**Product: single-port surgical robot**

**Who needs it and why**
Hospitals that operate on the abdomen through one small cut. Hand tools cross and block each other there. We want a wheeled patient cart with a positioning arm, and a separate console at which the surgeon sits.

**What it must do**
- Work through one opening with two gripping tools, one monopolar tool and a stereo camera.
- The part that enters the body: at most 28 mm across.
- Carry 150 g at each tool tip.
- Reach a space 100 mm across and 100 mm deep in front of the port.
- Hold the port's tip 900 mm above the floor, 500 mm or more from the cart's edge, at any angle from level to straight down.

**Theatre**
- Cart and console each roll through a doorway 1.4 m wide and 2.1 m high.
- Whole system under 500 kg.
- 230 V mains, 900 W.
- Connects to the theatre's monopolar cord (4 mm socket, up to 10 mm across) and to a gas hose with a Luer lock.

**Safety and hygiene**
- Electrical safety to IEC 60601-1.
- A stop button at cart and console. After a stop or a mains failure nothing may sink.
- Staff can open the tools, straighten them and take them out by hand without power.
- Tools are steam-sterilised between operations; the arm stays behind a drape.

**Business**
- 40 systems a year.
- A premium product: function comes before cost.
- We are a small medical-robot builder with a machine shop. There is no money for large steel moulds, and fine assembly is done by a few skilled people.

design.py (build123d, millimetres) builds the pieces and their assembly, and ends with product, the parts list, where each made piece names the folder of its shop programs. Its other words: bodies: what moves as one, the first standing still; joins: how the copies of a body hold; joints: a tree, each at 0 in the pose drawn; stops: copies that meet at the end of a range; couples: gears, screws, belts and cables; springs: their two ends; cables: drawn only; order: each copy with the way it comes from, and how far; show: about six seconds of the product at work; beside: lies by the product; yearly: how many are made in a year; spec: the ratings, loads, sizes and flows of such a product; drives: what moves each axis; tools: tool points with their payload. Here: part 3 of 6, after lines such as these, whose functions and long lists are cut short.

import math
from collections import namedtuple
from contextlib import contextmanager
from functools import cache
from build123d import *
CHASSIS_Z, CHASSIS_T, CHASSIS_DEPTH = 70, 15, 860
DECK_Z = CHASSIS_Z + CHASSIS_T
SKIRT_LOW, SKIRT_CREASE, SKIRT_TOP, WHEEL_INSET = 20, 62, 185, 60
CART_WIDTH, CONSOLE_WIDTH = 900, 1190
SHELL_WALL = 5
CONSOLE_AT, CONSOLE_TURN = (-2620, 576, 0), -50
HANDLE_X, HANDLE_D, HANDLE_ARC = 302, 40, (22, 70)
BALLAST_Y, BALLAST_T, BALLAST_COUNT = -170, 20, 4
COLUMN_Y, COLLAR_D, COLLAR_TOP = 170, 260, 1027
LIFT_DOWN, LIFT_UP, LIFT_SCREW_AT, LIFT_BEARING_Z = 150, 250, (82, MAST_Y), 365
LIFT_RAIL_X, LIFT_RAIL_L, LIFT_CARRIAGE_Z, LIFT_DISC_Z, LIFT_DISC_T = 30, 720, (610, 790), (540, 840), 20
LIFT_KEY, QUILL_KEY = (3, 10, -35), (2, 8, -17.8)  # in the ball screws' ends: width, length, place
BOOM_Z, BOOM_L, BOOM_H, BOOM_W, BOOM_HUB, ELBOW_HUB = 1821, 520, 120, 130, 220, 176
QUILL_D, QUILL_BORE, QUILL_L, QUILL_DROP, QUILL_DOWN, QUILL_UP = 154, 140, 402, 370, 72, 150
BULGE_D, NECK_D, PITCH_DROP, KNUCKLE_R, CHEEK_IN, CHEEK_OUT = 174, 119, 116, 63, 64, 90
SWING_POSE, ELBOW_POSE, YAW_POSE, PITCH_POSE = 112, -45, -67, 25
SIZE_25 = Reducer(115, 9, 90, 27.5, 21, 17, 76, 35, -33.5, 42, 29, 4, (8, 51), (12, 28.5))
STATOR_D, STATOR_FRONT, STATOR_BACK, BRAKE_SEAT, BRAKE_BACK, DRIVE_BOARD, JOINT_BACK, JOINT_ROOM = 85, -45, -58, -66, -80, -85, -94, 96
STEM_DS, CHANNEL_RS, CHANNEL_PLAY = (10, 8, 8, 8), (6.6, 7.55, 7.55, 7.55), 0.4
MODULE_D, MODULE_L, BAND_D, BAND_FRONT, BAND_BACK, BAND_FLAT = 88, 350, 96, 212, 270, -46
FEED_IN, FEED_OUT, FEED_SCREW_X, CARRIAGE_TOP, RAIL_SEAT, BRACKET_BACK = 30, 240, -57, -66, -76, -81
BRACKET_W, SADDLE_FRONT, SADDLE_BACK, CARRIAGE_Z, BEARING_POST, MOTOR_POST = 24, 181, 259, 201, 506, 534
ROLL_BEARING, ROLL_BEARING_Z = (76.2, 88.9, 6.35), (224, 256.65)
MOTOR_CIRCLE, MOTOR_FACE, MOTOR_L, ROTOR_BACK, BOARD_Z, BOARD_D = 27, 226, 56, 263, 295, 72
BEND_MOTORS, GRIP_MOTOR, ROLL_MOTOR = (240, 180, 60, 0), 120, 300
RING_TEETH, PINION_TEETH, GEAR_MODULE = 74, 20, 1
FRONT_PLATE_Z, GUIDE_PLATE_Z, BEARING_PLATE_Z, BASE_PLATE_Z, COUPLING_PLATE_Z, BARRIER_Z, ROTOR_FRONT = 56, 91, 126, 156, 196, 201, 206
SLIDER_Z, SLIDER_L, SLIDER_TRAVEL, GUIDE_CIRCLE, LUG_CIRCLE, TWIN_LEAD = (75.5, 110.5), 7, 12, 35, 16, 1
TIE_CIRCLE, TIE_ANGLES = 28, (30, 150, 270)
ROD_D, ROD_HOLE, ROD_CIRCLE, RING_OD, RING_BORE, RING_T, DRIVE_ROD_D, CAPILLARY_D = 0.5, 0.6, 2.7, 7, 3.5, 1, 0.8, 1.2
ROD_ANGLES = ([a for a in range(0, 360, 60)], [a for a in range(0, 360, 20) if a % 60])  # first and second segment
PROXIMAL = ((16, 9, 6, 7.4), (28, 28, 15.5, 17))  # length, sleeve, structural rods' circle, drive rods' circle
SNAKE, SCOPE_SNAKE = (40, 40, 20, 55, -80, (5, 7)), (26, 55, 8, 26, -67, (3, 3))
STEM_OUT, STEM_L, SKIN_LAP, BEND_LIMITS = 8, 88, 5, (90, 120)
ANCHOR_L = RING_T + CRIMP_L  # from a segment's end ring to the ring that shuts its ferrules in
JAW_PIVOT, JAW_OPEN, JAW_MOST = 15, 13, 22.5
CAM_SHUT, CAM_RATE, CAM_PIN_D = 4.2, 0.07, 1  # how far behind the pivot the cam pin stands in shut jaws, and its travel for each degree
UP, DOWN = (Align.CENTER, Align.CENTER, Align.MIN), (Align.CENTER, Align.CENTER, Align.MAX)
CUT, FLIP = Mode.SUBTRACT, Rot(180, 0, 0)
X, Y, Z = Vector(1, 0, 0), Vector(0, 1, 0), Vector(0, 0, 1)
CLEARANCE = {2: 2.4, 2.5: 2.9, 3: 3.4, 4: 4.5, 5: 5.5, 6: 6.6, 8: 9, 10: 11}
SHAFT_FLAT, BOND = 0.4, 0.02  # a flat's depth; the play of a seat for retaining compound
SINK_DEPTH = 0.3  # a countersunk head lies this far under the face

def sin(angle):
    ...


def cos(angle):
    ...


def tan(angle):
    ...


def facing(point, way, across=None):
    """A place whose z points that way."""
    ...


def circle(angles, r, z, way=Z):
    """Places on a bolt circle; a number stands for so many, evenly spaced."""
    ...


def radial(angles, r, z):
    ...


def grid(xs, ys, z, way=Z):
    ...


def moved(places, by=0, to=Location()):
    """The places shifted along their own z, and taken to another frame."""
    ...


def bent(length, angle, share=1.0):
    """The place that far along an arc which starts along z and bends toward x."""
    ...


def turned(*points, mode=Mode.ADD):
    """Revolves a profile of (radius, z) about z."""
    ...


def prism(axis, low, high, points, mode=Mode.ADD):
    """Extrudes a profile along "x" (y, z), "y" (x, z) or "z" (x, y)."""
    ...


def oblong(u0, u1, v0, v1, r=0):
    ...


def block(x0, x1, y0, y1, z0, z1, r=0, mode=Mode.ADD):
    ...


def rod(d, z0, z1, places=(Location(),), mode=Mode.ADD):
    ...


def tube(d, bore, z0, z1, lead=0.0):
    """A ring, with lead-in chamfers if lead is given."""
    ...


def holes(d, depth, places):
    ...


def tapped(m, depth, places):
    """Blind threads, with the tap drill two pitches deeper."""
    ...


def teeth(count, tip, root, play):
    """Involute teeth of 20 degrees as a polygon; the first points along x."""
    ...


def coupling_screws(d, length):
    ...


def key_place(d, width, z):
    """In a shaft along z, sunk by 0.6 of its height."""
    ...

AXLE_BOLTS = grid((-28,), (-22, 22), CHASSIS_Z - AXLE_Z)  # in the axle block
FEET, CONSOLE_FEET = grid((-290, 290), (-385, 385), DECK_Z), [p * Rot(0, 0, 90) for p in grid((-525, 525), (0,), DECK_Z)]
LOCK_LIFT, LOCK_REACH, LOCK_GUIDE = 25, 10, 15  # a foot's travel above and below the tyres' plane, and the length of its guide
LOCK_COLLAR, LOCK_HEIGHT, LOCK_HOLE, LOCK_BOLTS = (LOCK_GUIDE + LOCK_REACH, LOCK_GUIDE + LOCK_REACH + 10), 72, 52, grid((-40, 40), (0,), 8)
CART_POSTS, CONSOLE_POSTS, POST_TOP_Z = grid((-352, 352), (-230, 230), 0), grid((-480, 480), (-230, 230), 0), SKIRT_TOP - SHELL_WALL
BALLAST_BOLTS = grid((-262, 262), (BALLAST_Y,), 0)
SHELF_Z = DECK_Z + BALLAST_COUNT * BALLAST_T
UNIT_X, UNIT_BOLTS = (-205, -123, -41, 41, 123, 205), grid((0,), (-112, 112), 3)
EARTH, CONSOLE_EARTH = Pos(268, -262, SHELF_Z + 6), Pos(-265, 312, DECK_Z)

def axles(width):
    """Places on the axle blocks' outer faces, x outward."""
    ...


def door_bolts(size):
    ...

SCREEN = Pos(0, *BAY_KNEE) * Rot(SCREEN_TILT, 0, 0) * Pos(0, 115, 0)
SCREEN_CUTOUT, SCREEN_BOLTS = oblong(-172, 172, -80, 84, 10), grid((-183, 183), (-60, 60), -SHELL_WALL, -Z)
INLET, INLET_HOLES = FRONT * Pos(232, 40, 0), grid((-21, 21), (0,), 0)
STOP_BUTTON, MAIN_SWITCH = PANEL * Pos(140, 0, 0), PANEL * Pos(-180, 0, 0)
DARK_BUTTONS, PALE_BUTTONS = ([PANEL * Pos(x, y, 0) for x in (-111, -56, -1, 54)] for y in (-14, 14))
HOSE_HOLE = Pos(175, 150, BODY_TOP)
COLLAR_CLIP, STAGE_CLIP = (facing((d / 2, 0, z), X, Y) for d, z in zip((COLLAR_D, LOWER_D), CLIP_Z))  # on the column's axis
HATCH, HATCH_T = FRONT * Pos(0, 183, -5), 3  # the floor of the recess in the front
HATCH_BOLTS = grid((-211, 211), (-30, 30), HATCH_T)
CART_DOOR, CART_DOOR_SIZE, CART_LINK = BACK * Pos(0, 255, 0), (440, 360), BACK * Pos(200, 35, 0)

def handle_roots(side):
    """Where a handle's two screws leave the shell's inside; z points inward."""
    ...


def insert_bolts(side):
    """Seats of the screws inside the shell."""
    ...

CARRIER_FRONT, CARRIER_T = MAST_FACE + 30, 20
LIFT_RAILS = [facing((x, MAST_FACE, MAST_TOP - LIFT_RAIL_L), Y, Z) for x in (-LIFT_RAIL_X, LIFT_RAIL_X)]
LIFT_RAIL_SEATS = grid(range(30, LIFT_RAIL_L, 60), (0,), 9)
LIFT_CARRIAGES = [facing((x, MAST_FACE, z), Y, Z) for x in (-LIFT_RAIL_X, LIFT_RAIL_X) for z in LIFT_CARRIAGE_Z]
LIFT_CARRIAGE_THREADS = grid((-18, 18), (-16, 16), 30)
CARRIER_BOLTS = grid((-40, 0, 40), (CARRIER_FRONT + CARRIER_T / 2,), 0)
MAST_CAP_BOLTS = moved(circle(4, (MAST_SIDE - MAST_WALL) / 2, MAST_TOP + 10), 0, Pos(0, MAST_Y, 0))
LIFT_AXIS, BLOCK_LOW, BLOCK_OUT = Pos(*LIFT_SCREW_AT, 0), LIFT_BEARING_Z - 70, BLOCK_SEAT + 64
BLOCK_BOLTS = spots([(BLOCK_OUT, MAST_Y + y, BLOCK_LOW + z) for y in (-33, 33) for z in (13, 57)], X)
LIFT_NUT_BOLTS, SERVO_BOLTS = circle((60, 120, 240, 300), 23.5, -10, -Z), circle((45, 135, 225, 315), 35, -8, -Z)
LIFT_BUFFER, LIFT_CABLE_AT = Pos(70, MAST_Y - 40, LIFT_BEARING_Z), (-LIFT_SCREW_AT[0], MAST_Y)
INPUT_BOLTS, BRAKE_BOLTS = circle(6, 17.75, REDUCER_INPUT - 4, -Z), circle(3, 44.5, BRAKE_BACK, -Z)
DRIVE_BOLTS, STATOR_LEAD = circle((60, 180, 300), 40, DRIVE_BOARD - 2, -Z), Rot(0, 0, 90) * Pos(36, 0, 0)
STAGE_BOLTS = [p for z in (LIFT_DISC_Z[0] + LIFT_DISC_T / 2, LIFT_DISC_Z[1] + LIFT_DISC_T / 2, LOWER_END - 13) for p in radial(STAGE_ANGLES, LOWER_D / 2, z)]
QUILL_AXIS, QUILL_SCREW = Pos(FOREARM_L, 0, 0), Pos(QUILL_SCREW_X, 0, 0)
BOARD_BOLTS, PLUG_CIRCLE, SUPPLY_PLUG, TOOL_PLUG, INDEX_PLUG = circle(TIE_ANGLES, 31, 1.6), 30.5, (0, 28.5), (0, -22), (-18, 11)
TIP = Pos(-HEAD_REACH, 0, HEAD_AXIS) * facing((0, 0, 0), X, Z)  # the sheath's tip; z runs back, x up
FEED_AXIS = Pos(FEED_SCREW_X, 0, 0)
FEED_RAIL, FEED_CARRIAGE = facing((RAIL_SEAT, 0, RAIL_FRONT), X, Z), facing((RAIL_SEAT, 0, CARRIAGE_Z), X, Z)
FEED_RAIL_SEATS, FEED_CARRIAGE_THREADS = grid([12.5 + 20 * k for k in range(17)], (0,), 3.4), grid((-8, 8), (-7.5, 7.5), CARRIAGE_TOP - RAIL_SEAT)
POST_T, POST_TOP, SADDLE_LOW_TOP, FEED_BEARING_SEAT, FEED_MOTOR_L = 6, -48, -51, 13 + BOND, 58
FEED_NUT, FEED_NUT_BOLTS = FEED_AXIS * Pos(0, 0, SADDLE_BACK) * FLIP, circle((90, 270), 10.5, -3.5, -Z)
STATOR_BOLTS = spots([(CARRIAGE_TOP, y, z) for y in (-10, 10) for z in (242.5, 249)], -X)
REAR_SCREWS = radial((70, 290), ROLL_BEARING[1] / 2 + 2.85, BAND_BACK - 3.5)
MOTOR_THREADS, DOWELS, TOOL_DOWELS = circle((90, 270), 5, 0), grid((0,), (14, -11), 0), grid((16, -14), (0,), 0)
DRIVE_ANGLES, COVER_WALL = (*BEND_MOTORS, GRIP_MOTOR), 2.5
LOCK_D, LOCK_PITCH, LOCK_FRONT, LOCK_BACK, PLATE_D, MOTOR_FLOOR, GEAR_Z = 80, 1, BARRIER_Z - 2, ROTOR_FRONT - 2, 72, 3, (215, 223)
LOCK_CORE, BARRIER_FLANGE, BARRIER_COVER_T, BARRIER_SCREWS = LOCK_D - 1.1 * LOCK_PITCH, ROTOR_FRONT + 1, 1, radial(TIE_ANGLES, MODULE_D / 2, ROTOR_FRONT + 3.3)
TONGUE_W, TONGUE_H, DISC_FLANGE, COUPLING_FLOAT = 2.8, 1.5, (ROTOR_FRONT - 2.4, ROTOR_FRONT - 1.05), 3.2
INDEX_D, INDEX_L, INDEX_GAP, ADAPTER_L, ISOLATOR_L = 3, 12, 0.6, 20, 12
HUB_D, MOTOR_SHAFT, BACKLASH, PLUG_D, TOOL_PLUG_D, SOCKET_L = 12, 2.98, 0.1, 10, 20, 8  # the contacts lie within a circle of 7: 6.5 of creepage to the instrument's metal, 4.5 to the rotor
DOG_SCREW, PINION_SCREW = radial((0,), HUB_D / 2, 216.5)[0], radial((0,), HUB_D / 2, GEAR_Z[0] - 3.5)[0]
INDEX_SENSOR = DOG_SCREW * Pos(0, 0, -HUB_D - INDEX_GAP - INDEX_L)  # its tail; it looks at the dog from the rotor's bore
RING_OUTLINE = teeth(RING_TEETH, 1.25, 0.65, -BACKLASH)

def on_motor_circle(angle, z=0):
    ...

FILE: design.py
def make_saddle():
    with BuildPart() as saddle:
        prism("y", -13.5, 13.5, [(CARRIAGE_TOP, SADDLE_FRONT), (SADDLE_LOW_TOP, SADDLE_FRONT), (SADDLE_LOW_TOP, BAND_FRONT), (BAND_FLAT, BAND_FRONT), (BAND_FLAT, SADDLE_BACK), (CARRIAGE_TOP, SADDLE_BACK)])
        rod(9, SADDLE_FRONT, SADDLE_BACK, [FEED_AXIS], CUT)
        rod(14.1, 0, 17, [FEED_NUT], CUT)
        tapped(3, 6, moved(FEED_NUT_BOLTS, -3.5, FEED_NUT))
        holes(CLEARANCE[3], SADDLE_LOW_TOP - CARRIAGE_TOP, moved(FEED_CARRIAGE_THREADS, SADDLE_LOW_TOP - CARRIAGE_TOP, FEED_CARRIAGE))
        holes(CLEARANCE[3], BAND_FLAT - CARRIAGE_TOP, STATOR_BOLTS)
    return saddle.part


def make_roll_stator():
    a, b, inner = (ROLL_BEARING[1] + 2 * BOND) / 2, BAND_D / 2, (ROLL_BEARING_Z[0] + ROLL_BEARING[2], ROLL_BEARING_Z[1])
    with BuildPart() as stator:
        turned((a + 0.3, BAND_FRONT), (b - 1, BAND_FRONT), (b, BAND_FRONT + 1), (b, BAND_BACK - 1), (b - 1, BAND_BACK), (a + 0.3, BAND_BACK), (a, BAND_BACK - 0.3), (a, inner[1]), (a - 2.5, inner[1]),
               (a - 2.5, inner[0]), (a, inner[0]), (a, BAND_FRONT + 0.3))
        block(-b, BAND_FLAT, -b, b, BAND_FRONT, BAND_BACK, mode=CUT)
        holes(3, 6.5, moved(STATOR_BOLTS, CARRIAGE_TOP - BAND_FLAT))
        holes(3, 4.2, moved(REAR_SCREWS, 0.7))
    return stator.part


def make_ring_gear():
    with BuildPart() as gear:
        rod(ROLL_BEARING[1] - BOND, *GEAR_Z)
        prism("z", *GEAR_Z, RING_OUTLINE, CUT)
    return gear.part


def make_pinion():
    with BuildPart() as pinion:
        prism("z", GEAR_Z[0] - 1, GEAR_Z[1] - 2.5, teeth(PINION_TEETH, 1, 1.25, BACKLASH))
        rod(HUB_D, GEAR_Z[0] - 6, GEAR_Z[0] - 1)
        rod(3, GEAR_Z[0] - 6, GEAR_Z[1], mode=CUT)
        holes(3, HUB_D + 1, [PINION_SCREW])
    return pinion.part


def make_roll_rotor():
    """A revolver for six motors; the sterile adapter sits on its nose."""
    journal, floor = ROLL_BEARING[0] / 2 - BOND, MOTOR_FACE - MOTOR_FLOOR
    with BuildPart() as rotor:
        turned((8, ROTOR_FRONT), (PLATE_D / 2 - 0.6, ROTOR_FRONT), (PLATE_D / 2, ROTOR_FRONT + 0.6), (PLATE_D / 2, BAND_FRONT), (35, BAND_FRONT), (35, GEAR_Z[1] + 0.2), (39.8, GEAR_Z[1] + 0.2), (39.8, ROLL_BEARING_Z[0]),
               (journal, ROLL_BEARING_Z[0]), (journal, ROTOR_BACK - 0.5), (journal - 0.5, ROTOR_BACK), (8, ROTOR_BACK))
        for angle in (*DRIVE_ANGLES, ROLL_MOTOR):
            place = on_motor_circle(angle)
            rod(16.5, MOTOR_FACE, ROTOR_BACK, [place], CUT)
            rod(23 if angle == ROLL_MOTOR else 14.5, ROTOR_FRONT, floor, [place], CUT)
            rod(6, floor, MOTOR_FACE, [place], CUT)
            rod(CLEARANCE[2], floor, MOTOR_FACE, moved(MOTOR_THREADS, 0, place), CUT)
        rod(3.4, 0, 4, [on_motor_circle(a) * DOG_SCREW for a in DRIVE_ANGLES], CUT)  # key ways
        rod(INDEX_D + 0.1, -1, INDEX_L, [on_motor_circle(a) * INDEX_SENSOR for a in DRIVE_ANGLES], CUT)
        tapped(3, 8, moved(BOARD_BOLTS, ROTOR_BACK - 1.6))
        rod(4, ROTOR_FRONT, ROTOR_FRONT + 9, DOWELS, CUT)
        holes(3.1, 3, moved(BARRIER_SCREWS, (PLATE_D - MODULE_D) / 2))
    return rotor.part


def make_clamp_plate():
    with BuildPart() as plate:
        tube(79.6, 16, ROTOR_BACK, ROTOR_BACK + 3)
        rod(17, ROTOR_BACK, ROTOR_BACK + 3, [on_motor_circle(a) for a in (*DRIVE_ANGLES, ROLL_MOTOR)], CUT)
        holes(CLEARANCE[3], 3, moved(BOARD_BOLTS, ROTOR_BACK + 1.4))
    return plate.part


def make_controller_board():
    with BuildPart() as board:
        rod(BOARD_D, 0, 1.6)
        holes(3.2, 1.6, BOARD_BOLTS)
    return board.part


def rear_cover_room():
    """The inside of the rear cover, with its cable hole, as (radius, z)."""
    r = MODULE_D / 2 - COVER_WALL
    return [(3, MODULE_L + 6), (3.3, MODULE_L - 1.5), (r - 0.9, MODULE_L - 3.2, 15), (r, BAND_BACK - 6.5)]


def make_rear_cover():
    r, spigot = MODULE_D / 2, ROLL_BEARING[1] / 2 - 0.15
    with BuildPart() as cover:
        turned((spigot, BAND_BACK - 6.5), (spigot, BAND_BACK), (r + 1, BAND_BACK), (r + 1, BAND_BACK + 4), (r, BAND_BACK + 8), (r - 0.8, MODULE_L - 0.7, 18), (6.5, MODULE_L + 1), (5, MODULE_L + 6), *rear_cover_room())
        with BuildPart():  # number disc
            turned((r - 2, BAND_BACK), (r + 0.8, BAND_BACK), (r, MODULE_L), (r - 2, MODULE_L))
            rod(46, 0, MODULE_D, [facing((0, 0, BAND_BACK + 36), X)], Mode.INTERSECT)
    return cover.part


def coupling_tongue(z0, along_x=True):
    x, y = (5.5, TONGUE_W / 2) if along_x else (TONGUE_W / 2, 5.5)
    block(-x, x, -y, y, z0, z0 + TONGUE_H)


def make_motor_dog():
    """The open end of its cross hole is the mark by which the index sensor finds the tongue's angle."""
    with BuildPart() as dog:
        rod(HUB_D, ROTOR_FRONT, ROTOR_FRONT + 14)
        coupling_tongue(ROTOR_FRONT - TONGUE_H)
        rod(3, ROTOR_FRONT + 3, ROTOR_FRONT + 14, mode=CUT)
        holes(3, HUB_D + 1, [DOG_SCREW])
    return dog.part


def make_barrier_coupling():
    """An Oldham disc: a slot in each face, at right angles. Its flange keeps it in the adapter, where it rides on the dog until that drops in."""
    deep = TONGUE_H + 0.1
    with BuildPart() as disc:
        rod(12, BARRIER_Z + 0.05, ROTOR_FRONT - 0.05)
        rod(15, *DISC_FLANGE)
        block(-8, 8, -1.53, 1.53, ROTOR_FRONT - deep, ROTOR_FRONT, mode=CUT)
        block(-1.53, 1.53, -8, 8, BARRIER_Z, BARRIER_Z + deep, mode=CUT)
    return disc.part


def coupling_holes(z0, z1, plug=PLUG_D):
    rod(12.4, z0, z1, [on_motor_circle(a) for a in DRIVE_ANGLES], CUT)
    rod(plug + 0.1, z0, z1, mode=CUT)


def make_isolator(length):
    """A potted ring between the tool's contacts and the rotor's board."""
    with BuildPart() as isolator:
        tube(30, 6, 0, length, 0.5)
    return isolator.part

def make_barrier_plate():
    """The sterile adapter. It caps the rotor, carries the instrument's thread, and insulates the instrument from the earthed arm.
    The drape, which is welded to its flange with slack for half a turn each way, is left off"""
    bore, r, floor, back = PLATE_D / 2 + 0.05, LOCK_D / 2, BARRIER_Z + BARRIER_COVER_T, BAND_FRONT - 0.3
    with BuildPart() as plate:
        turned((0, floor), (bore, floor), (bore, LOCK_FRONT + 0.5), (bore + 0.5, LOCK_FRONT), (r - 1, LOCK_FRONT), (r, LOCK_FRONT + 1), (r, LOCK_BACK), (r - 1.5, LOCK_BACK), (r - 1.5, BARRIER_FLANGE),
               (MODULE_D / 2, BARRIER_FLANGE), (MODULE_D / 2, back), (bore + 0.5, back), (bore, back - 0.5), (bore, ROTOR_FRONT), (0, ROTOR_FRONT))
        coupling_holes(floor, ROTOR_FRONT)
        rod(15.4, floor, DISC_FLANGE[1] + 0.05, [on_motor_circle(a) for a in DRIVE_ANGLES], CUT)
        rod(4.1, floor, ROTOR_FRONT, DOWELS, CUT)
        rod(4.1, floor, floor + 2.4, TOOL_DOWELS, CUT)
        holes(3, 8.5, BARRIER_SCREWS)
    return plate.part


def make_barrier_cover():
    with BuildPart() as cover:
        rod(PLATE_D - 0.2, BARRIER_Z, BARRIER_Z + BARRIER_COVER_T)
        coupling_holes(BARRIER_Z, ROTOR_FRONT)
        rod(4.4, BARRIER_Z, ROTOR_FRONT, TOOL_DOWELS, CUT)
    return cover.part


def make_locking_ring():
    front, back, r = COUPLING_PLATE_Z - 2, BARRIER_FLANGE - 0.5, MODULE_D / 2
    with BuildPart() as ring:
        turned((33.5, front), (r - 1, front), (r, front + 1), (r, back - 0.5), (r - 0.5, back), (LOCK_D / 2 + 0.5, back), (LOCK_D / 2, back - 0.5), (LOCK_D / 2, LOCK_FRONT), (LOCK_CORE / 2, LOCK_FRONT),
               (LOCK_CORE / 2, COUPLING_PLATE_Z), (33.5, COUPLING_PLATE_Z))
    return ring.part


# ---------------------------------------------------------------- instrument

PLATE_T, BASE_T, PROXIMAL_T, SLEEVE_WALL, CENTRE_HOLE = 4, 3, 1.5, 0.8, 1.6
TIES, SCREW_END, TAIL_Z = circle(TIE_ANGLES, TIE_CIRCLE, 0), BEARING_PLATE_Z + 12, COUPLING_PLATE_Z - 14
SCREW_BEARING_SEAT, GUIDE_MOUTHS, CAPILLARY_HOLE = 9 + BOND, (GUIDE_PLATE_Z, BEARING_PLATE_Z), CAPILLARY_D + 0.05
SHAFT_FRONT, SHAFT_SEAT, SPIGOT, JOURNAL = BEARING_PLATE_Z + PLATE_T + 1, 3.5, 3.53, 3.97
HOUSING_END, LABEL = COUPLING_PLATE_Z - 2.5, oblong(-11, 11, 78, 184, 10)
SHAFT_BACK, CROSS_PIN = COUPLING_PLATE_Z - COUPLING_FLOAT, facing((-3, 0, TAIL_Z + 5.5), X, Z)
SHAFT_SEATS = ((Pos(0, 0, SHAFT_FRONT) * FLIP, 9), (Pos(0, 0, SHAFT_BACK), SHAFT_BACK - TAIL_Z + COUPLING_FLOAT + 1))  # with their depths
PIN_SLOT = oblong(-0.8, 0.8, CROSS_PIN.position.Z - COUPLING_FLOAT - 0.9, CROSS_PIN.position.Z + 0.75, 0.75)
SPRING_D, SPRING_WIRE, SPRING_COILS, SPRING_FREE = 2.7, 0.4, 58, 56  # 3.8 N on each coupling
KEY_SLOT, SPARE_SEAT = (1, 1.5), on_motor_circle(GRIP_MOTOR)  # hook and endoscope have no grip screw: the HF pin or the light source sits in its place
SHROUD_D, SHROUD_BORE, SHROUD_MOUTH, SHROUD_FLOOR, SHROUD_END, HF_PIN_Z, HF_PIN_L, LIGHT_SOURCE_L = 11.8, 10.2, 22, 42, 68, 26, 32, 16
LUG = Pos(LUG_CIRCLE - MOTOR_CIRCLE, 3, 0)  # from the slider's thread
GUIDE = Pos(GUIDE_CIRCLE - MOTOR_CIRCLE, 0, 0)
RUN_OUT = 3  # of the threads, at the screw's shoulders
THREAD_SPANS = [(z - SLIDER_TRAVEL - SLIDER_L / 2 + a, z + SLIDER_TRAVEL + SLIDER_L / 2 - b) for z, a, b in zip(SLIDER_Z, (RUN_OUT, 0), (0, RUN_OUT))]
FRONT_LUGS, REAR_LUGS = ([on_motor_circle(a) * turn * LUG * turn for a in BEND_MOTORS] for turn in (Location(), FLIP))
GRIP_LUG = on_motor_circle(GRIP_MOTOR) * FLIP * LUG * FLIP


def housing_room():
    """The inside of the housing as (radius, z), with the seats of base plate and front plate."""
    r = MODULE_D / 2
    return [(r - 2.2, HOUSING_END), (41.2, BASE_PLATE_Z + 5), (41.05, BASE_PLATE_Z - 2), (38.9, FRONT_PLATE_Z + 8), (38.1, FRONT_PLATE_Z), (37.2, FRONT_PLATE_Z), (33.3, FRONT_PLATE_Z - 12), (11.5, 3), (7.3, 3), (7.2, 0)]


def make_housing():
    r, end = MODULE_D / 2, HOUSING_END
    with BuildPart() as housing:
        turned((13, 0, 4), (r - 2.5, FRONT_PLATE_Z - 2, 36), (r, end), *housing_room())
        with BuildPart(mode=CUT):  # label recess
            turned((r - 3, 70), (r + 2, 70), (r + 2, end), (r - 0.8, end))
            prism("x", 0, MODULE_D, LABEL, Mode.INTERSECT)
        rod(4.5, 0, FRONT_PLATE_Z, [on_motor_circle(a) for a in BEND_MOTORS], CUT)  # for a screwdriver in each screw's slot, and for flushing and steam
        with Locations(SPARE_SEAT):  # the grip's also takes the HF pin's shroud
            Cone(SHROUD_D / 2 + 0.5, SHROUD_D / 2 + 0.05, FRONT_PLATE_Z - 10, align=UP, mode=CUT)
    return housing.part


def make_hf_shroud():
    """The socket of a 4 mm monopolar cord, up to 10 across, goes 20 deep into it and 16 over the pin, which no finger reaches."""
    r, tail = SHROUD_D / 2, SCREW_BEARING_SEAT / 2 - BOND
    with BuildPart() as shroud:
        turned((SHROUD_BORE / 2 + 0.3, SHROUD_MOUTH), (r, SHROUD_MOUTH), (r, FRONT_PLATE_Z), (tail, FRONT_PLATE_Z), (tail, SHROUD_END), (0.6, SHROUD_END), (0.6, HF_PIN_Z + HF_PIN_L), (2, HF_PIN_Z + HF_PIN_L),
               (2, SHROUD_FLOOR), (SHROUD_BORE / 2, SHROUD_FLOOR), (SHROUD_BORE / 2, SHROUD_MOUTH + 0.5))
    return shroud.part


def screw_plate(d, bore, z):
    tube(d, bore, z, z + PLATE_T)
    for angle in DRIVE_ANGLES:
        rod(SCREW_BEARING_SEAT, z, z + PLATE_T, [on_motor_circle(angle)], CUT)  # bearing 684
        rod(3, z, z + PLATE_T, [on_motor_circle(angle) * GUIDE], CUT)
    rod(CLEARANCE[4], z, z + PLATE_T, TIES, CUT)


def make_front_plate():
    with BuildPart() as plate:
        screw_plate(76, 14, FRONT_PLATE_Z)
    return plate.part


def make_guide_plate():
    """Stands between the front and the rear sliders. The capillaries of the front sliders' rods and of the grip's are bonded in it, in line with their lugs, and the structural rods' bundle in its middle."""
    z0, z1, screw_axes = GUIDE_PLATE_Z, GUIDE_PLATE_Z + PLATE_T, [on_motor_circle(a) for a in DRIVE_ANGLES]
    with BuildPart() as plate:
        tube(76, 6.5, z0, z1)
        rod(6.5, z0, z1, screw_axes, CUT)
        rod(3.1, z0, z1, [axis * GUIDE for axis in screw_axes], CUT)
        rod(CLEARANCE[4], z0, z1, TIES, CUT)
        rod(CAPILLARY_HOLE, z0, z1, [*FRONT_LUGS, GRIP_LUG], CUT)
    return plate.part


def make_bearing_plate():
    """The capillaries of the rear sliders' rods are bonded in it."""
    with BuildPart() as plate:
        screw_plate(80, 25, BEARING_PLATE_Z)
        rod(CAPILLARY_HOLE, BEARING_PLATE_Z, BEARING_PLATE_Z + PLATE_T, REAR_LUGS, CUT)
    return plate.part


def proximal_holes(k, z0, z1, drive_hole=DRIVE_ROD_D + 0.1):
    rod(ROD_HOLE, z0, z1, circle(ROD_ANGLES[k], PROXIMAL[k][2], 0), CUT)
    rod(drive_hole, z0, z1, circle(4, PROXIMAL[k][3], 0), CUT)


def make_base_plate():
    z0, z1 = BASE_PLATE_Z, BASE_PLATE_Z + BASE_T
    with BuildPart() as plate:
        tube(82, 5, z0, z1)
        rod(7, z0, z1, [on_motor_circle(a) for a in DRIVE_ANGLES], CUT)
        rod(CLEARANCE[4], z0, z1, TIES, CUT)
        for k in (0, 1):
            proximal_holes(k, z0, z1, CAPILLARY_HOLE)
    return plate.part


def make_coupling_plate():
    with BuildPart() as plate:
        rod(PLATE_D, COUPLING_PLATE_Z, BARRIER_Z)
        coupling_holes(COUPLING_PLATE_Z, BARRIER_Z, TOOL_PLUG_D)
        rod(4, COUPLING_PLATE_Z, BARRIER_Z, TIES + TOOL_DOWELS, CUT)
    return plate.part


def tie_sleeve(length):
    with BuildPart() as sleeve:
        tube(7, 5, 0, length)
    return sleeve.part


def make_front_sleeve():
    return tie_sleeve(GUIDE_PLATE_Z - FRONT_PLATE_Z - PLATE_T)


def make_middle_sleeve():
    return tie_sleeve(BASE_PLATE_Z - BEARING_PLATE_Z - PLATE_T)


def make_rear_sleeve():
    return tie_sleeve(COUPLING_PLATE_Z - BASE_PLATE_Z - BASE_T)


def stem_tube(d):
    with BuildPart() as piece:
        turned((d / 2 + 0.05, -6), (6, -6), (7.02, -4), (7.02, FRONT_PLATE_Z + PLATE_T - 0.3), (6.72, FRONT_PLATE_Z + PLATE_T), (d / 2 + 0.05, FRONT_PLATE_Z + PLATE_T))
    return piece.part


def make_stem_tube():
    return stem_tube(STEM_DS[1])


def make_scope_stem_tube():
    return stem_tube(STEM_DS[0])


def lead_screw(spans):
    """M6 threads between reliefs, and journals for two bearings 684. By its slot the jaws are opened and the arm is straightened without power."""
    front, back = FRONT_PLATE_Z + PLATE_T, BEARING_PLATE_Z
    with BuildPart() as screw:
        turned((0, FRONT_PLATE_Z + CENTRE_HOLE), (CENTRE_HOLE * tan(30), FRONT_PLATE_Z), (1.8, FRONT_PLATE_Z), (JOURNAL / 2, FRONT_PLATE_Z + 0.2), (JOURNAL / 2, front), (2.3, front), *[p for a, b in spans for p in ((2.3, a), (3, a), (3, b), (2.3, b))],
               (2.3, back), (JOURNAL / 2, back), (JOURNAL / 2, SHAFT_FRONT), (SPIGOT / 2, SHAFT_FRONT), (SPIGOT / 2, SCREW_END - 0.2), (SPIGOT / 2 - 0.2, SCREW_END),
               (CENTRE_HOLE * tan(30), SCREW_END), (0, SCREW_END - CENTRE_HOLE))
        block(-3, 3, -KEY_SLOT[0] / 2, KEY_SLOT[0] / 2, FRONT_PLATE_Z, FRONT_PLATE_Z + KEY_SLOT[1], mode=CUT)
    return screw.part


def make_twin_screw():
    return lead_screw(THREAD_SPANS)


def make_grip_screw():
    return lead_screw([(THREAD_SPANS[0][0] + 2, THREAD_SPANS[0][1]), THREAD_SPANS[1]])


def slider():
    with BuildPart() as piece:
        prism("z", -SLIDER_L / 2, SLIDER_L / 2, [(-12.5, 1.5, 1), (-5.5, -4.5, 3), (5, -4.5, 3), (10.5, -2.8, 2), (10.5, 2.8, 2), (5, 4.5, 3), (-12.5, 4.5, 1)])
        rod(6, -SLIDER_L / 2, SLIDER_L / 2, mode=CUT)
        rod(3.05, -SLIDER_L / 2, SLIDER_L / 2, [GUIDE], CUT)
        rod(CAPILLARY_HOLE, -SLIDER_L / 2, SLIDER_L / 2, [LUG], CUT)  # a sleeve that is crimped on the rod is soldered in it
    return piece.part


def make_right_hand_slider():
    return slider()


def make_left_hand_slider():
    return slider()


def make_drive_shaft():
    with BuildPart() as shaft:
        tube(6, 3, SHAFT_FRONT, SHAFT_BACK)
        for place, depth in SHAFT_SEATS:
            holes(SHAFT_SEAT, depth, [place])
        prism("x", -3, 3, PIN_SLOT, CUT)
    return shaft.part


def make_male_coupling():
    """Slides in its shaft against a spring, and drops into the disc's slot. The motor, which has found its index before, rocks a quarter turn each way
    about the screw's angle that the tool's chip holds: the tongue can drop in only at that angle, so the sliders keep their count."""
    r = SHAFT_SEAT / 2 - 0.025
    with BuildPart() as coupling:
        turned((0, TAIL_Z), (r - 0.2, TAIL_Z), (r, TAIL_Z + 0.2), (r, COUPLING_PLATE_Z), (6, COUPLING_PLATE_Z), (6, BARRIER_Z), (0, BARRIER_Z))
        coupling_tongue(BARRIER_Z, False)
        rod(1.5, 0, 6, [CROSS_PIN], CUT)
    return coupling.part


def make_coupling_spring():
    with BuildPart() as spring:
        tube(SPRING_D, SPRING_D - 2 * SPRING_WIRE, 0, TAIL_Z - SCREW_END)
    return spring.part


def proximal_ring(k):
    with BuildPart() as ring:
        tube(2 * PROXIMAL[k][3] + 2.6, PROXIMAL[k][1] + 0.1, 0, PROXIMAL_T)
        proximal_holes(k, 0, PROXIMAL_T)
    return ring.part


def make_inner_ring():
    return proximal_ring(0)


def make_outer_ring():
    return proximal_ring(1)


def make_bent_tube(d, bore, length, bend, before, after):
    """A skin or sleeve: an arc from the origin, with a straight piece at each end."""
    with BuildPart() as skin:
        with BuildSketch() as section:
            Circle(d / 2)
            Circle(bore / 2, mode=CUT)
        revolve(axis=Axis((length / math.radians(bend), 0, 0), Y if bend > 0 else -Y), revolution_arc=abs(bend))
        for place, straight in ((FLIP, before), (bent(length, bend), after)):
            if straight:
                extrude(place * section.sketch, straight)
    return skin.part


# ---------------------------------------------------------------- snake arms and their tools; z runs forward

CLEVIS_SLOT, TOOL_BASE, CLEVIS_FLOOR, CLEVIS_ROOT, BLADE_T = 3.1, RING_T + 4, 1.8, 9, 0.8
PULL_HEAD_L, PULL_ROD_END, BARREL_D, BARREL_L, ROD_SEAL_T = 7.8, -3.5, 1.6, 3.5, 1
CAMERAS, LIGHTS = grid((3,), (-2.6, 2.6), 0), grid((-1.8, -5), (-2, 2), 0)
SCOPE_D, SCOPE_FACE, GLIDE_Z, FERRULE_Z = 18, 20, (-72, -60), (-12, -6)
SCOPE_BORE, SCOPE_BORE_END, SCOPE_TIP_END, SCOPE_SCREW = 5, 17, 12, radial((180,), SCOPE_D / 2, 9.8)[0]
THERMISTOR, THERMISTOR_D = Pos(0, 0, SCOPE_BORE_END), 1
LENS_RECESS = oblong(0.5, 5.5, -5.8, 5.8, 1)


def base_stem(d):
    """The ferrule on the flexible stem's end, short enough to pass the bend in the cone."""
    end, (tail, shoulder) = STEM_OUT - RING_T, FERRULE_Z
    with BuildPart() as stem:
        turned((3.1, tail), (RING_OD / 2, tail), (RING_OD / 2, shoulder), (d / 2, shoulder), (d / 2, STEM_OUT - SKIN_LAP), (RING_OD / 2, STEM_OUT - SKIN_LAP), (RING_OD / 2, end), (3.1, end))
    return stem.part


def make_stem_end(d):
    """The flexible stem where it runs in the sheath, with a groove in its jacket for the glide ring."""
    back, (tail, shoulder), socket = STEM_OUT - STEM_L, FERRULE_Z, RING_OD / 2 + BOND
    with BuildPart() as stem:
        turned((3.1, back), (d / 2, back), (d / 2, GLIDE_Z[0]), (d / 2 - 0.4, GLIDE_Z[0]), (d / 2 - 0.4, GLIDE_Z[1]), (d / 2, GLIDE_Z[1]), (d / 2, shoulder), (socket, shoulder), (socket, tail), (3.1, tail))
    return stem.part


def make_base_stem():
    return base_stem(STEM_DS[1])


def make_scope_base_stem():
    return base_stem(STEM_DS[0])


def make_glide_ring(d):
    """A slit band on which the stem turns, and slides in its channel."""
    with BuildPart() as ring:
        tube(d + CHANNEL_PLAY - 0.15, d - 0.72, GLIDE_Z[0] + 0.05, GLIDE_Z[1] - 0.05, 0.15)
        block(0, d, -0.15, 0.15, *GLIDE_Z, mode=CUT)
    return ring.part


def make_skin(d, snake, n):
    """A torque tube: fluororubber moulded over a stainless braid of 144 wires of 0.075 at 45 degrees. Rings and rods keep the braid's diameter and length, so it bends freely and carries
    the roll's torque, with about 1 N m a radian over the arm. At both ends its wires lie bare in the bore and are bonded on the steel with epoxy, which 0.6 N m shears with 2 MPa at most.
    In the second skin the braid ends on the last ring, 4 short of the rubber."""
    half = snake[2] / 2 - 0.05
    return make_bent_tube(d, RING_OD + 0.05, *((*snake[:2], SKIN_LAP, half) if n == 0 else (*snake[3:5], half, ANCHOR_L + TOOL_BASE)))


def make_spacer_ring():
    with BuildPart() as ring:
        tube(RING_OD, RING_BORE, 0, RING_T)
        rod(ROD_HOLE, 0, RING_T, circle(18, ROD_CIRCLE, 0), CUT)
    return ring.part


def make_anchor_sleeve():
    """Round the ferrules that are crimped on the rods' ends. They stand between two rings that are welded to it: a pulled rod bears on the first, a pushed one on the second"""
    with BuildPart() as sleeve:
        tube(RING_OD, 6.3, RING_T, ANCHOR_L)
    return sleeve.part


def rigid_link(length):
    with BuildPart() as link:
        tube(RING_OD, 6.2, RING_T, length - RING_T)
    return link.part


def make_rigid_link():
    """Half of the link: a ring between the halves keeps the rods from buckling."""
    return rigid_link((SNAKE[2] - ANCHOR_L + RING_T) / 2)


def make_scope_link():
    return rigid_link(SCOPE_SNAKE[2] - ANCHOR_L)


def make_clevis():
    """The rod's coil bears on its back, and the rod's seal lies on the floor of its bore."""
    with BuildPart() as clevis:
        turned((0.5, RING_T), (RING_OD / 2, RING_T), (RING_OD / 2, TOOL_BASE), (4, TOOL_BASE), (4, TOOL_BASE + 1.5), (3, TOOL_BASE + 2.5), (3, JAW_PIVOT + 1.5), (2.4, JAW_PIVOT + 2.4), (1.5, JAW_PIVOT + 2.4),
               (1.5, CLEVIS_FLOOR), (0.5, CLEVIS_FLOOR))
        block(-4, 4, -CLEVIS_SLOT / 2, CLEVIS_SLOT / 2, CLEVIS_ROOT, JAW_PIVOT + 3, mode=CUT)
        holes(1.5, 8, [facing((0, 4, JAW_PIVOT), Y)])
    return clevis.part


def cam_reach(opening):
    """How far behind the pivot the cam pin stands, with each jaw opened by that angle."""
    return CAM_SHUT - CAM_RATE * opening


def make_pull_head():
    """Its barrel is crimped on the roughened end of the nitinol rod, and each crimp is proved with 200 N, twice the peak pull. Its pin, on z = 0, runs in both jaws' slots"""
    with BuildPart() as head:
        turned((0, -PULL_HEAD_L), (BARREL_D / 2, -PULL_HEAD_L), (BARREL_D / 2, BARREL_L - PULL_HEAD_L), (1.475, BARREL_L - PULL_HEAD_L), (1.475, -3), (1, -3), (1, 1, 0.9), (0, 1))
        for side in (1, -1):
            block(-2, 2, *sorted((side * BLADE_T / 2, side * 2)), -3, 1, mode=CUT)
        holes(CAM_PIN_D, 2, [facing((0, 1, 0), Y)])
        rod(DRIVE_ROD_D + 0.05, -PULL_HEAD_L, PULL_ROD_END, mode=CUT)
    return head.part


CAM_SLOT = Edge.make_three_point_arc(*((r * sin(a), -r * cos(a)) for a in (-0.6, JAW_MOST / 2, JAW_MOST + 1.5) for r in [cam_reach(a)]))  # as (x, z) in a jaw; curved, so that the grip is the same at every opening


def jaw(length, tip):
    """Turns about y; the blade lies along z, and grips on x = 0."""
    with BuildPart() as piece:
        prism("y", 0.03, 1.5, [(-1.3, -5.4, 1), (0.9, -5.4, 1), (2.4, -2.4, 1.5), (2, 0), (2, 4), (0, 4), (0, 2.6), (-2, 0.6, 1.5)])
        block(-3, 3, 0, BLADE_T / 2 + 0.03, -6, -1.3, mode=CUT)  # room for the pull head
        prism("y", -1.5, 1.5, [(0, 4), (2, 4), (tip, length, 0.6), (0, length)])
        holes(1.55, 3, [facing((0, 2, 0), Y)])
        with BuildSketch(Plane.XZ):
            SlotArc(CAM_SLOT, CAM_PIN_D + 0.05)
        extrude(amount=-2, mode=CUT)
        for z in range(length - 8, length):
            holes(0.8, 4, [facing((-0.15, 2, z), Y)])  # serration
    return piece.part


def make_grasper_jaw():
    return jaw(17, 1.7)


def make_forceps_jaw():
    return jaw(27, 1.1)


def make_hook_base():
    """Of PPSU, so that no metal lies near the live wire: it is 13 of creepage from the braid, and 11 from the rings, in which this spigot is bonded"""
    bore, spigot = INSULATOR_D / 2 + 0.025, RING_BORE / 2 - 0.025
    with BuildPart() as base:
        turned((bore, -ANCHOR_L), (spigot, -ANCHOR_L), (spigot, RING_T), (RING_OD / 2, RING_T), (RING_OD / 2, TOOL_BASE), (4, TOOL_BASE), (4, TOOL_BASE + 1.5), (1.8, TOOL_BASE + 5), (bore, TOOL_BASE + 5))
    return base.part


HOOK_WIRE, HOOK_ROOT, HOOK_SHANK, HOOK_BENDS, HOOK_TIP = 1.2, 6, 7, ((60, 3), (-190, 3)), 1.6  # 7.2 wide, to pass its channel
INSULATOR_D, INSULATOR_L = 2.4, 16.5  # the hook is a monopolar electrode, and its PTFE lead is potted in the tube behind it


def make_hook():
    place = Pos(0, 0, HOOK_ROOT + HOOK_SHANK)
    edges = [Edge.make_line((0, 0, HOOK_ROOT), place.position)]
    for angle, r in HOOK_BENDS:
        length = r * math.radians(abs(angle))
        edges.append(Edge.make_three_point_arc(*((place * bent(length, angle, share)).position for share in (0, 0.5, 1))))
        place *= bent(length, angle)
    with BuildPart() as hook:
        with BuildSketch(Plane.XY.offset(HOOK_ROOT)):
            Circle(HOOK_WIRE / 2)
        sweep(path=Wire([*edges, Edge.make_line(place.position, (place * Pos(0, 0, HOOK_TIP)).position)]))
    return hook.part


def lead_ways():
    """Holes from the floor of each light's seat into the central bore, as (place, length)."""
    ways = []
    for light in LIGHTS:
        r, out = light.position.length - 0.8, light.position.normalized()
        lean = 33 if r > SCOPE_BORE / 2 else 0
        ways.append((facing(out * r + Z * (SCOPE_FACE - 1.5), out * sin(lean) + Z * cos(lean)), 5.5 if lean else 3))
    return ways


def make_scope_tip():
    with BuildPart() as tip:
        tube(RING_OD, SCOPE_BORE, RING_T, SCOPE_TIP_END)
        holes(2.1, 1.5, moved([SCOPE_SCREW], (RING_OD - SCOPE_D) / 2))  # takes the tip of the head's screw
    return tip.part


def make_camera_head(drilled=True):
    """Wider than its channel: it is plugged on once the endoscope is through the sheath, and the two go in and out of the patient together.
    Its light comes cold through fibres, which leaves the cameras' 0.2 W in it; its thermistor halves their frame rate at 41 degrees C."""
    socket = RING_OD / 2 + 0.025
    with BuildPart() as head:
        turned((SCOPE_BORE / 2, SCOPE_TIP_END), (socket, SCOPE_TIP_END), (socket, TOOL_BASE), (6, TOOL_BASE), (SCOPE_D / 2, TOOL_BASE + 3, 1), (SCOPE_D / 2, SCOPE_FACE, 0.8), (0, SCOPE_FACE), (0, SCOPE_BORE_END),
               (SCOPE_BORE / 2, SCOPE_BORE_END - 0.9))
        prism("z", SCOPE_FACE - 0.5, SCOPE_FACE, LENS_RECESS, CUT)
        holes(2, 6, [SCOPE_SCREW])
        holes(4.05, 7, moved(CAMERAS, SCOPE_FACE))
        for light in LIGHTS:
            x, y = light.position.X, light.position.Y
            block(x - 1.25, x + 1.25, y - 1.65, y + 1.65, SCOPE_FACE - 1.5, SCOPE_FACE, 0.8, CUT)
        for place, length in lead_ways() if drilled else ():
            rod(1, -length, 0.5, [place], CUT)
        if drilled:
            holes(THERMISTOR_D + 0.05, 2.5, [THERMISTOR * Pos(0, 0, -1) * FLIP])
    return head.part


def make_camera():
    with BuildPart() as camera:
        turned((0, -7), (2, -7), (2, 0), (1.4, 0), (1.2, -0.3), (0, 0))
    return camera.part


def make_light():
    with BuildPart() as light:
        block(-1.2, 1.2, -1.6, 1.6, -1.5, 0, 0.8)
    return light.part

# ---------------------------------------------------------------- placing

PLACES, BODIES, STEPS = {}, {"cart": []}, [[]]
JOINS, JOINTS, COUPLES, DRIVES, STOPS, SPRINGS, CABLES, TOOLS, BESIDE = [], [], [], [], [], [], [], [], []
WORLD = Location()


def xyz(v):
    return [round(c, 4) + 0 for c in Vector(v)]


def point(frame, p=(0, 0, 0)):
    return (frame * Pos(Vector(p))).position


def direction(frame, v):
    return point(frame, v) - frame.position


def copy_of(name, place, body, **joins):
    PLACES.setdefault(name, []).append(place)
    copy = f"{name}-{len(PLACES[name])}"
    BODIES.setdefault(body, []).append(copy)
    JOINS.extend([copy, other, kind] for kind, others in joins.items() for other in ([others] if isinstance(others, str) else others))
    return copy


def coming(frame, moves):
    """The way out of a place, given in its own frame, as the words of a step."""
    if moves and isinstance(moves[0], dict):
        return moves[0]
    path = [direction(frame, m) for m in moves]
    return {"path": [xyz(m) for m in path]} if len(path) > 1 else {"from": xyz(path[0].normalized()), "travel": round(path[0].length, 1)} if path else {}


def put(name, places, body, *moves, **joins):
    """Copies of a piece, with their body, their way in and their joins."""
    copies, steps = [], []
    for place in [places] if isinstance(places, Location) else places:
        copies.append(copy_of(name, place, body, **joins))
        words = coming(place, moves)
        same = next((s for s in steps if s == {**words, "put": s["put"]}), None)
        same["put"].append(copies[-1]) if same else steps.append({"put": copies[-1:], **words})
    STEPS[-1] += steps
    return copies[0] if isinstance(places, Location) else copies


def unit(frame, parts, *moves):
    """The parts of one bought unit, as (name, body) or (name, body, place in the frame, joins)."""
    copies = [copy_of(name, frame * (rest[0] if rest else WORLD), body, **(rest[1] if len(rest) > 1 else {})) for name, body, *rest in parts]
    STEPS[-1].append({"put": copies, **coming(frame, moves)})
    return copies


def join(kind, copy, *others):
    JOINS.extend([copy, other, kind] for other in others)


@contextmanager
def group(name, frame, *moves):
    """What is built aside, and then put in as one."""
    STEPS.append([])
    yield
    steps = STEPS.pop()
    STEPS[-1] += [{"group": name, "steps": steps}, {"put": ["@" + name], **coming(frame, moves)}]


def screws(m, length, places, body, frame=WORLD, kind="Screw", clear=2):
    return put(f"{kind} M{m}x{length}", moved(places, -SINK_DEPTH * (kind == "Flat screw"), frame), body, Z * (length + clear))


def flat_screws(m, length, places, body, frame=WORLD):
    return screws(m, length, places, body, frame, "Flat screw")


def bearing(size, place, outer, inner, *moves, seat=None, fit="press"):
    rings = unit(place, [(f"Bearing {size} outer ring", outer), (f"Bearing {size} inner ring", inner)], *moves)
    if seat:
        join(fit, rings[0], seat)
    return rings


def joint(name, kind, on, moves, frame, axis=Z, span=None, **words):
    BODIES.setdefault(moves, [])
    JOINTS.append({"name": name, "type": kind, "on": on, "moves": moves, "at": xyz(frame.position), "axis": xyz(direction(frame, axis)), **({"range": span} if span else {}), **words})
    return name


def couple(follows, drive, ratio, *pair, **words):
    COUPLES.append({"follows": follows, "drive": drive, "ratio": round(ratio, 5), **({"between": list(pair)} if pair else {}), **words})


def drive(name, fixed, moving, rated, peak, speed, brake=False):
    DRIVES.append({"joint": name, "by": [fixed, moving], "rated": rated, "peak": peak, "speed": speed, "brake": brake})


def stops(name, span, *pairs):
    STOPS.extend({"joint": name, "at": end, "between": list(pair)} for end, pair in zip(span, pairs))


PAIR = (-0.6, 0.6)  # two wires side by side


def via(body, frame, *points):
    """Points of a cable, as (point, direction) in a frame."""
    return [[body, xyz(point(frame, p)), xyz(direction(frame, way).normalized())] for p, way in points]


def cable(d, finish, *runs):
    CABLES.append({"d": d, "finish": finish, "through": [p for run in runs for p in run]})


def placed(name, piece):
    return [place * piece for place in PLACES[name]]


COLUMN = Pos(0, COLUMN_Y, 0)
BOOM = COLUMN * Pos(0, 0, BOOM_Z) * Rot(0, 0, SWING_POSE)
FOREARM = BOOM * Pos(BOOM_L, 0, BOOM_H + 1) * Rot(0, 0, ELBOW_POSE)
QUILL = FOREARM * QUILL_AXIS
WRIST = QUILL * Pos(0, 0, -QUILL_DROP - PITCH_DROP) * Rot(0, 0, YAW_POSE)
HEAD = WRIST * Rot(0, -PITCH_POSE, 0)
SHEATH = HEAD * TIP
CONSOLE = Pos(*CONSOLE_AT) * Rot(0, 0, CONSOLE_TURN)
UNITS = (("Battery", 120), ("Lift drive", 100), ("Safety relay", 70), ("Computer", 130), ("Converter 24 V", 90), ("Supply 48 V", 110))  # with their heights
BLACK, GREY, HOSE, EARTH_WIRE = "black rubber", "#b9babc rubber", "#9d9fa1 rubber", "#8fb52a rubber"
NITINOL = CAPILLARY = "stainless steel"


def wheels(frame, width, owner):
    for k, axle in enumerate(moved(axles(width), 0, frame), 1):
        put("Axle block", axle, "cart", -Z * 30)
        screws(8, 30, moved(AXLE_BOLTS, CHASSIS_T), "cart", axle)
        hub, body = axle * facing((0, 0, 0), X), f"{owner} wheel {k}"
        steers = k % 2  # the pair at the handles' end
        wheel, tyre = unit(hub, [("Omni wheel hub" if steers else "Wheel hub", body), ("Omni tyre" if steers else "Tyre", body)], Z * 60)
        put("Axle", hub, "cart", Z * 70)
        put("Wheel cap", hub, body, Z * 20, press=wheel)
        joint(body, "hinge", "cart", body, hub)


def from_inside(name, places, lift, opening, **joins):
    """Small parts that come in through the opening in a shell's floor."""
    for place in places:
        free = point(place, Z * lift)
        put(name, place, "cart", coming(WORLD, [free - place.position, Vector(opening.X, opening.Y, free.Z) - free, -Z * free.Z]), **joins)


def floor_locks(places, owner):
    for k, place in enumerate(places, 1):
        name, span = f"{owner} lock {k}", [-LOCK_REACH, LOCK_LIFT]
        case, foot = unit(place, [("Floor lock", "cart"), ("Floor lock foot", name)], Z * 95)
        screws(8, 22, LOCK_BOLTS, "cart", place)
        joint(name, "slide", "cart", name, place, Z, span)
        stops(name, span, (foot, case), (foot, case))
        drive(name, case, foot, 1500, 2000, 5, True)


def through_door(name, places, door, frame=WORLD):
    """Small parts that come in by a shell's back door."""
    gate = point(frame.inverse() * door)
    for place in places:
        start = point(frame.inverse() * place)
        put(name, place, "cart", coming(frame, [Z * 50, Vector(math.copysign(190, start.X) - start.X, 0, gate.Z - start.Z - 50), Y * (gate.Y + 60 - start.Y)]))


def back_door(name, door, bolts):
    put(name, door, "cart", Z * 15)
    flat_screws(4, 8, bolts, "cart", door)


def set_screws(m, length, d, long, bores, frame, body):
    """In a shaft coupling, with their tips on the shafts."""
    for place, bore in zip(coupling_screws(d, long), bores):
        put(f"Set screw M{m}x{length}", frame * place * Pos(0, 0, length + (bore - d) / 2), body, Z * 60)


def earth_point(place):
    put("Toothed washer", place, "cart", Z * 10)
    put("Earth lug", place * Pos(0, 0, 0.7) * Rot(0, 0, 90), "cart", Z * 10)
    screws(4, 6, [place * Pos(0, 0, 1.5)], "cart")


def terminal(name, y=0, way=Z):
    k = [n for n, height in UNITS].index(name)
    return (UNIT_X[k], BALLAST_Y + y, SHELF_Z + 6 + UNITS[k][1] + 10), way


def build_base():
    chassis = put("Cart chassis", WORLD, "cart")
    put("Lift mast", COLUMN, "cart", Z * 30, weld=chassis)
    wheels(WORLD, CART_WIDTH, "cart")
    floor_locks(FEET, "cart")
    put("Skirt post", CART_POSTS, "cart", Z * 20, weld=chassis)
    for k in range(BALLAST_COUNT):
        put("Ballast plate", Pos(0, 0, DECK_Z + k * BALLAST_T), "cart", Z * 30)
    put("Shelf", Pos(0, 0, SHELF_Z), "cart", Z * 30)
    screws(10, 100, moved(BALLAST_BOLTS, SHELF_Z + 6), "cart")
    earth_point(EARTH)
    for x, (name, height) in zip(UNIT_X, UNITS):
        put(name, Pos(x, BALLAST_Y, SHELF_Z + 6), "cart", Z * 150)
        screws(4, 8, UNIT_BOLTS, "cart", Pos(x, BALLAST_Y, SHELF_Z + 6))


def screw_drive(name, names, frame, fixed, slider, lead, nut_place):
    """A ball screw, whose shoulder lies in the frame, and its nut."""
    nut, screw = unit(frame, [(names[0], slider, nut_place), (names[1], f"{name} screw")], *names[2:])
    couple(joint(f"{name} screw", "hinge", fixed, f"{name} screw", frame), name, -360 / lead * round(direction(frame, Z).dot(Vector(next(j["axis"] for j in JOINTS if j["name"] == name)))), screw, nut, unit=True)
    return nut, screw

def build_lift():
    axis, span = COLUMN * LIFT_AXIS, [-LIFT_DOWN, LIFT_UP]
    joint("lift", "slide", "cart", "stage", COLUMN * Pos(0, CARRIER_FRONT, LIFT_CARRIAGE_Z[0]), Z, span)
    for rail in moved(LIFT_RAILS, 0, COLUMN):
        put("Lift rail", rail, "cart", Z * 30)
        screws(5, 16, LIFT_RAIL_SEATS, "cart", rail, clear=10)
    with group("lift drive", WORLD, X * 80):
        housing = put("Lift block", COLUMN, "cart")
        rings = bearing(3201, axis * Pos(0, 0, LIFT_BEARING_Z - 15.9), "cart", "lift screw", Z * 20, seat=housing)
        nut, screw = screw_drive("lift", ("Lift nut", "Lift screw", Z * 45), axis * Pos(0, 0, LIFT_BEARING_Z), "cart", "stage", 5, Pos(0, 0, LIFT_DISC_Z[0] - LIFT_BEARING_Z))
        join("press", screw, rings[1])
        put("Lift key", axis * key_place(10, LIFT_KEY[0], LIFT_BEARING_Z + LIFT_KEY[2]), "lift screw", X * 4, -Z * 50)
        put("Lift coupling", axis * Pos(0, 0, BLOCK_LOW + 8), "lift screw", -Z * 50)
        motor, shaft = unit(axis * Pos(0, 0, BLOCK_LOW), [("Lift motor", "cart"), ("Lift motor shaft", "lift screw", Pos(0, 0, -20))], -Z * 35)
        set_screws(5, 8, 32, 38, (14, 10), axis * Pos(0, 0, BLOCK_LOW + 8), "lift screw")
        screws(5, 16, SERVO_BOLTS, "cart", axis * Pos(0, 0, BLOCK_LOW))
        buffer = put("Buffer", COLUMN * LIFT_BUFFER, "cart", Z * 12)
    screws(8, 75, BLOCK_BOLTS, "cart", COLUMN)
    with group("lift carriage", WORLD, Z * 620):
        put("Lift carrier", COLUMN, "stage")
        for carriage in moved(LIFT_CARRIAGES, 0, COLUMN):
            put("Lift carriage", carriage, "stage", -Z * 20)
            screws(5, 25, moved(LIFT_CARRIAGE_THREADS, CARRIER_T), "stage", carriage)
        discs = [put("Lift disc", COLUMN * Pos(0, 0, z), "stage", Z * way) for z, way in zip(LIFT_DISC_Z, (-30, 30))]
        screws(8, 35, [p * FLIP for p in moved(CARRIER_BOLTS, LIFT_DISC_Z[0])] + moved(CARRIER_BOLTS, LIFT_DISC_Z[1] + LIFT_DISC_T), "stage", COLUMN)
    screws(6, 25, LIFT_NUT_BOLTS, "stage", axis * Pos(0, 0, LIFT_DISC_Z[0]))
    cap = put("Mast cap", COLUMN, "cart", Z * 20)
    screws(4, 20, MAST_CAP_BOLTS, "cart", COLUMN)
    put("Lower stage", COLUMN, "stage", Z * 620)
    flat_screws(6, 16, STAGE_BOLTS[:8], "stage", COLUMN)
    stops("lift", span, (discs[0], buffer), (discs[1], cap))
    drive("lift", motor, shaft, 1430, 4300, 25, True)  # 1.27 N m on a lead of 5


def build_body():
    put("Cart skirt", WORLD, "cart", Z * 1450)
    with group("body", WORLD, Z * 1300):
        shell = put("Body shell", WORLD, "cart")
        for side, name in ((1, "Right"), (-1, "Left")):
            with group(f"{name.lower()} insert", WORLD, X * 60 * side):
                panel = put(f"{name} insert", WORLD, "cart")
                put("Insert M4x5", moved(insert_bolts(side), -SHELL_WALL - 0.1), "cart", Z * 10, press=panel)
            from_inside("Washer M4", insert_bolts(side), 20, Vector())
            from_inside("Screw M4x10", moved(insert_bolts(side), 0.8), 20, Vector())
            with group(f"{name.lower()} handle", WORLD, Vector(0, -40, 40)):
                bar = put(f"{name} handle", WORLD, "cart")
                put("Insert M8x12", moved(handle_roots(side), -SHELL_WALL - 1.5), "cart", Z * 25, press=bar)
                put("Handle grip", Pos(side * HANDLE_X, 0, 0), "cart", {"in_place": "wound"}, glue=bar)
            from_inside("Washer M8", moved(handle_roots(side), 0.3), 170, Vector())
            from_inside("Screw M8x20", moved(handle_roots(side), 1.9), 170, Vector())
        join("glue", *unit(SCREEN, [("Touchscreen", "cart"), ("Touchscreen glass", "cart")], Z * 45))
        from_inside("Screw M4x10", moved(SCREEN_BOLTS, 0, SCREEN), 120, Vector())
        for name, places in (("Stop button", STOP_BUTTON), ("Main switch", MAIN_SWITCH), ("Dark button", DARK_BUTTONS), ("Pale button", PALE_BUTTONS), ("Mains inlet", INLET), ("Link socket", CART_LINK)):
            put(name, places, "cart", Z * 45)
        for m, places in ((22, [STOP_BUTTON, MAIN_SWITCH, CART_LINK, *moved(INLET_HOLES, 0, INLET)]), (16, DARK_BUTTONS + PALE_BUTTONS)):
            from_inside(f"Panel nut M{m}", [p * FLIP for p in moved(places, -SHELL_WALL)], 60, Vector())
        put("Hose sleeve", HOSE_HOLE, "cart", Z * 45, press=shell)
        put("Insert M4x5", moved(HATCH_BOLTS, -HATCH_T, HATCH) + moved(door_bolts(CART_DOOR_SIZE), -HATCH_T, CART_DOOR) + [COLUMN * COLLAR_CLIP], "cart", Z * 12, press=shell)
    through_door("Large washer M8", moved(CART_POSTS, SKIRT_TOP + SHELL_WALL), CART_DOOR)
    through_door("Screw M8x25", moved(CART_POSTS, SKIRT_TOP + SHELL_WALL + 2), CART_DOOR)
    back_door("Cart door", CART_DOOR, door_bolts(CART_DOOR_SIZE))
    for place, body in ((COLUMN * COLLAR_CLIP, "cart"), (COLUMN * STAGE_CLIP, "stage")):
        put("Hose clip", place, body, Z * 20)
        flat_screws(4, 8, [Pos(0, 0, 3)], body, place)
    put("Hatch", HATCH, "cart", Z * 15)
    flat_screws(4, 8, HATCH_BOLTS, "cart", HATCH)


def joint_drive(name, housing, frame, fixed, moving, span, ratio=100, speed=15, turned_to=WORLD, size=SIZE_25):
    """Motor, reducer, brake, encoder and servo drive of one of the arm's joints."""
    rotor_body, reducer = f"{name} rotor", f"Reducer {ratio}" if size == SIZE_25 else "Elbow reducer"
    stator = put("Joint motor stator", frame, fixed, Z * 90, glue=housing)
    with group(f"{name} reducer", frame, Z * 110):
        case, output, generator = unit(frame, [(f"{reducer} case", fixed), (f"{reducer} output", moving, turned_to), (f"{reducer} wave generator", rotor_body)])
        if size == SIZE_25:
            shaft = put("Rotor shaft", frame, rotor_body, -Z * 20)
            screws(3, 10, INPUT_BOLTS, rotor_body, frame, clear=40)
        else:
            shaft = put("Elbow shaft", frame, rotor_body, -Z * 20, press=generator)
        rotor = put("Joint motor rotor", frame * Pos(0, 0, STATOR_BACK - 1), rotor_body, -Z * 45, glue=shaft)
    screws(size.m, 4 * size.m, circle(*size.bolts, size.thick), fixed, frame, clear=10)
    unit(frame, [("Brake", fixed), ("Brake disc", rotor_body, Pos(0, 0, BRAKE_SEAT - 9), {"glue": shaft})], -Z * 45)
    screws(3, 20, BRAKE_BOLTS, fixed, frame, clear=10)
    put("Encoder ring", frame * Pos(0, 0, BRAKE_BACK - 3), rotor_body, -Z * 30, glue=shaft)
    board = put("Joint servo drive", frame, fixed, -Z * 30)
    screws(3, 12, DRIVE_BOLTS, fixed, frame, clear=10)
    cable(3, BLACK, via(fixed, frame * STATOR_LEAD, ((0, 0, STATOR_BACK - 5), -Z), ((0, 0, DRIVE_BOARD), -Z)))  # the three phases
    joint(name, "hinge", fixed, moving, frame, Z, span)
    couple(joint(rotor_body, "hinge", fixed, rotor_body, frame), name, -ratio, generator, output, unit=True)
    drive(name, stator, rotor, 87, 157, speed, True)  # rated: that of a size 25 reducer, as 1.4 N m at 65% give 91 or more; peak: the drive's current limit
    return board
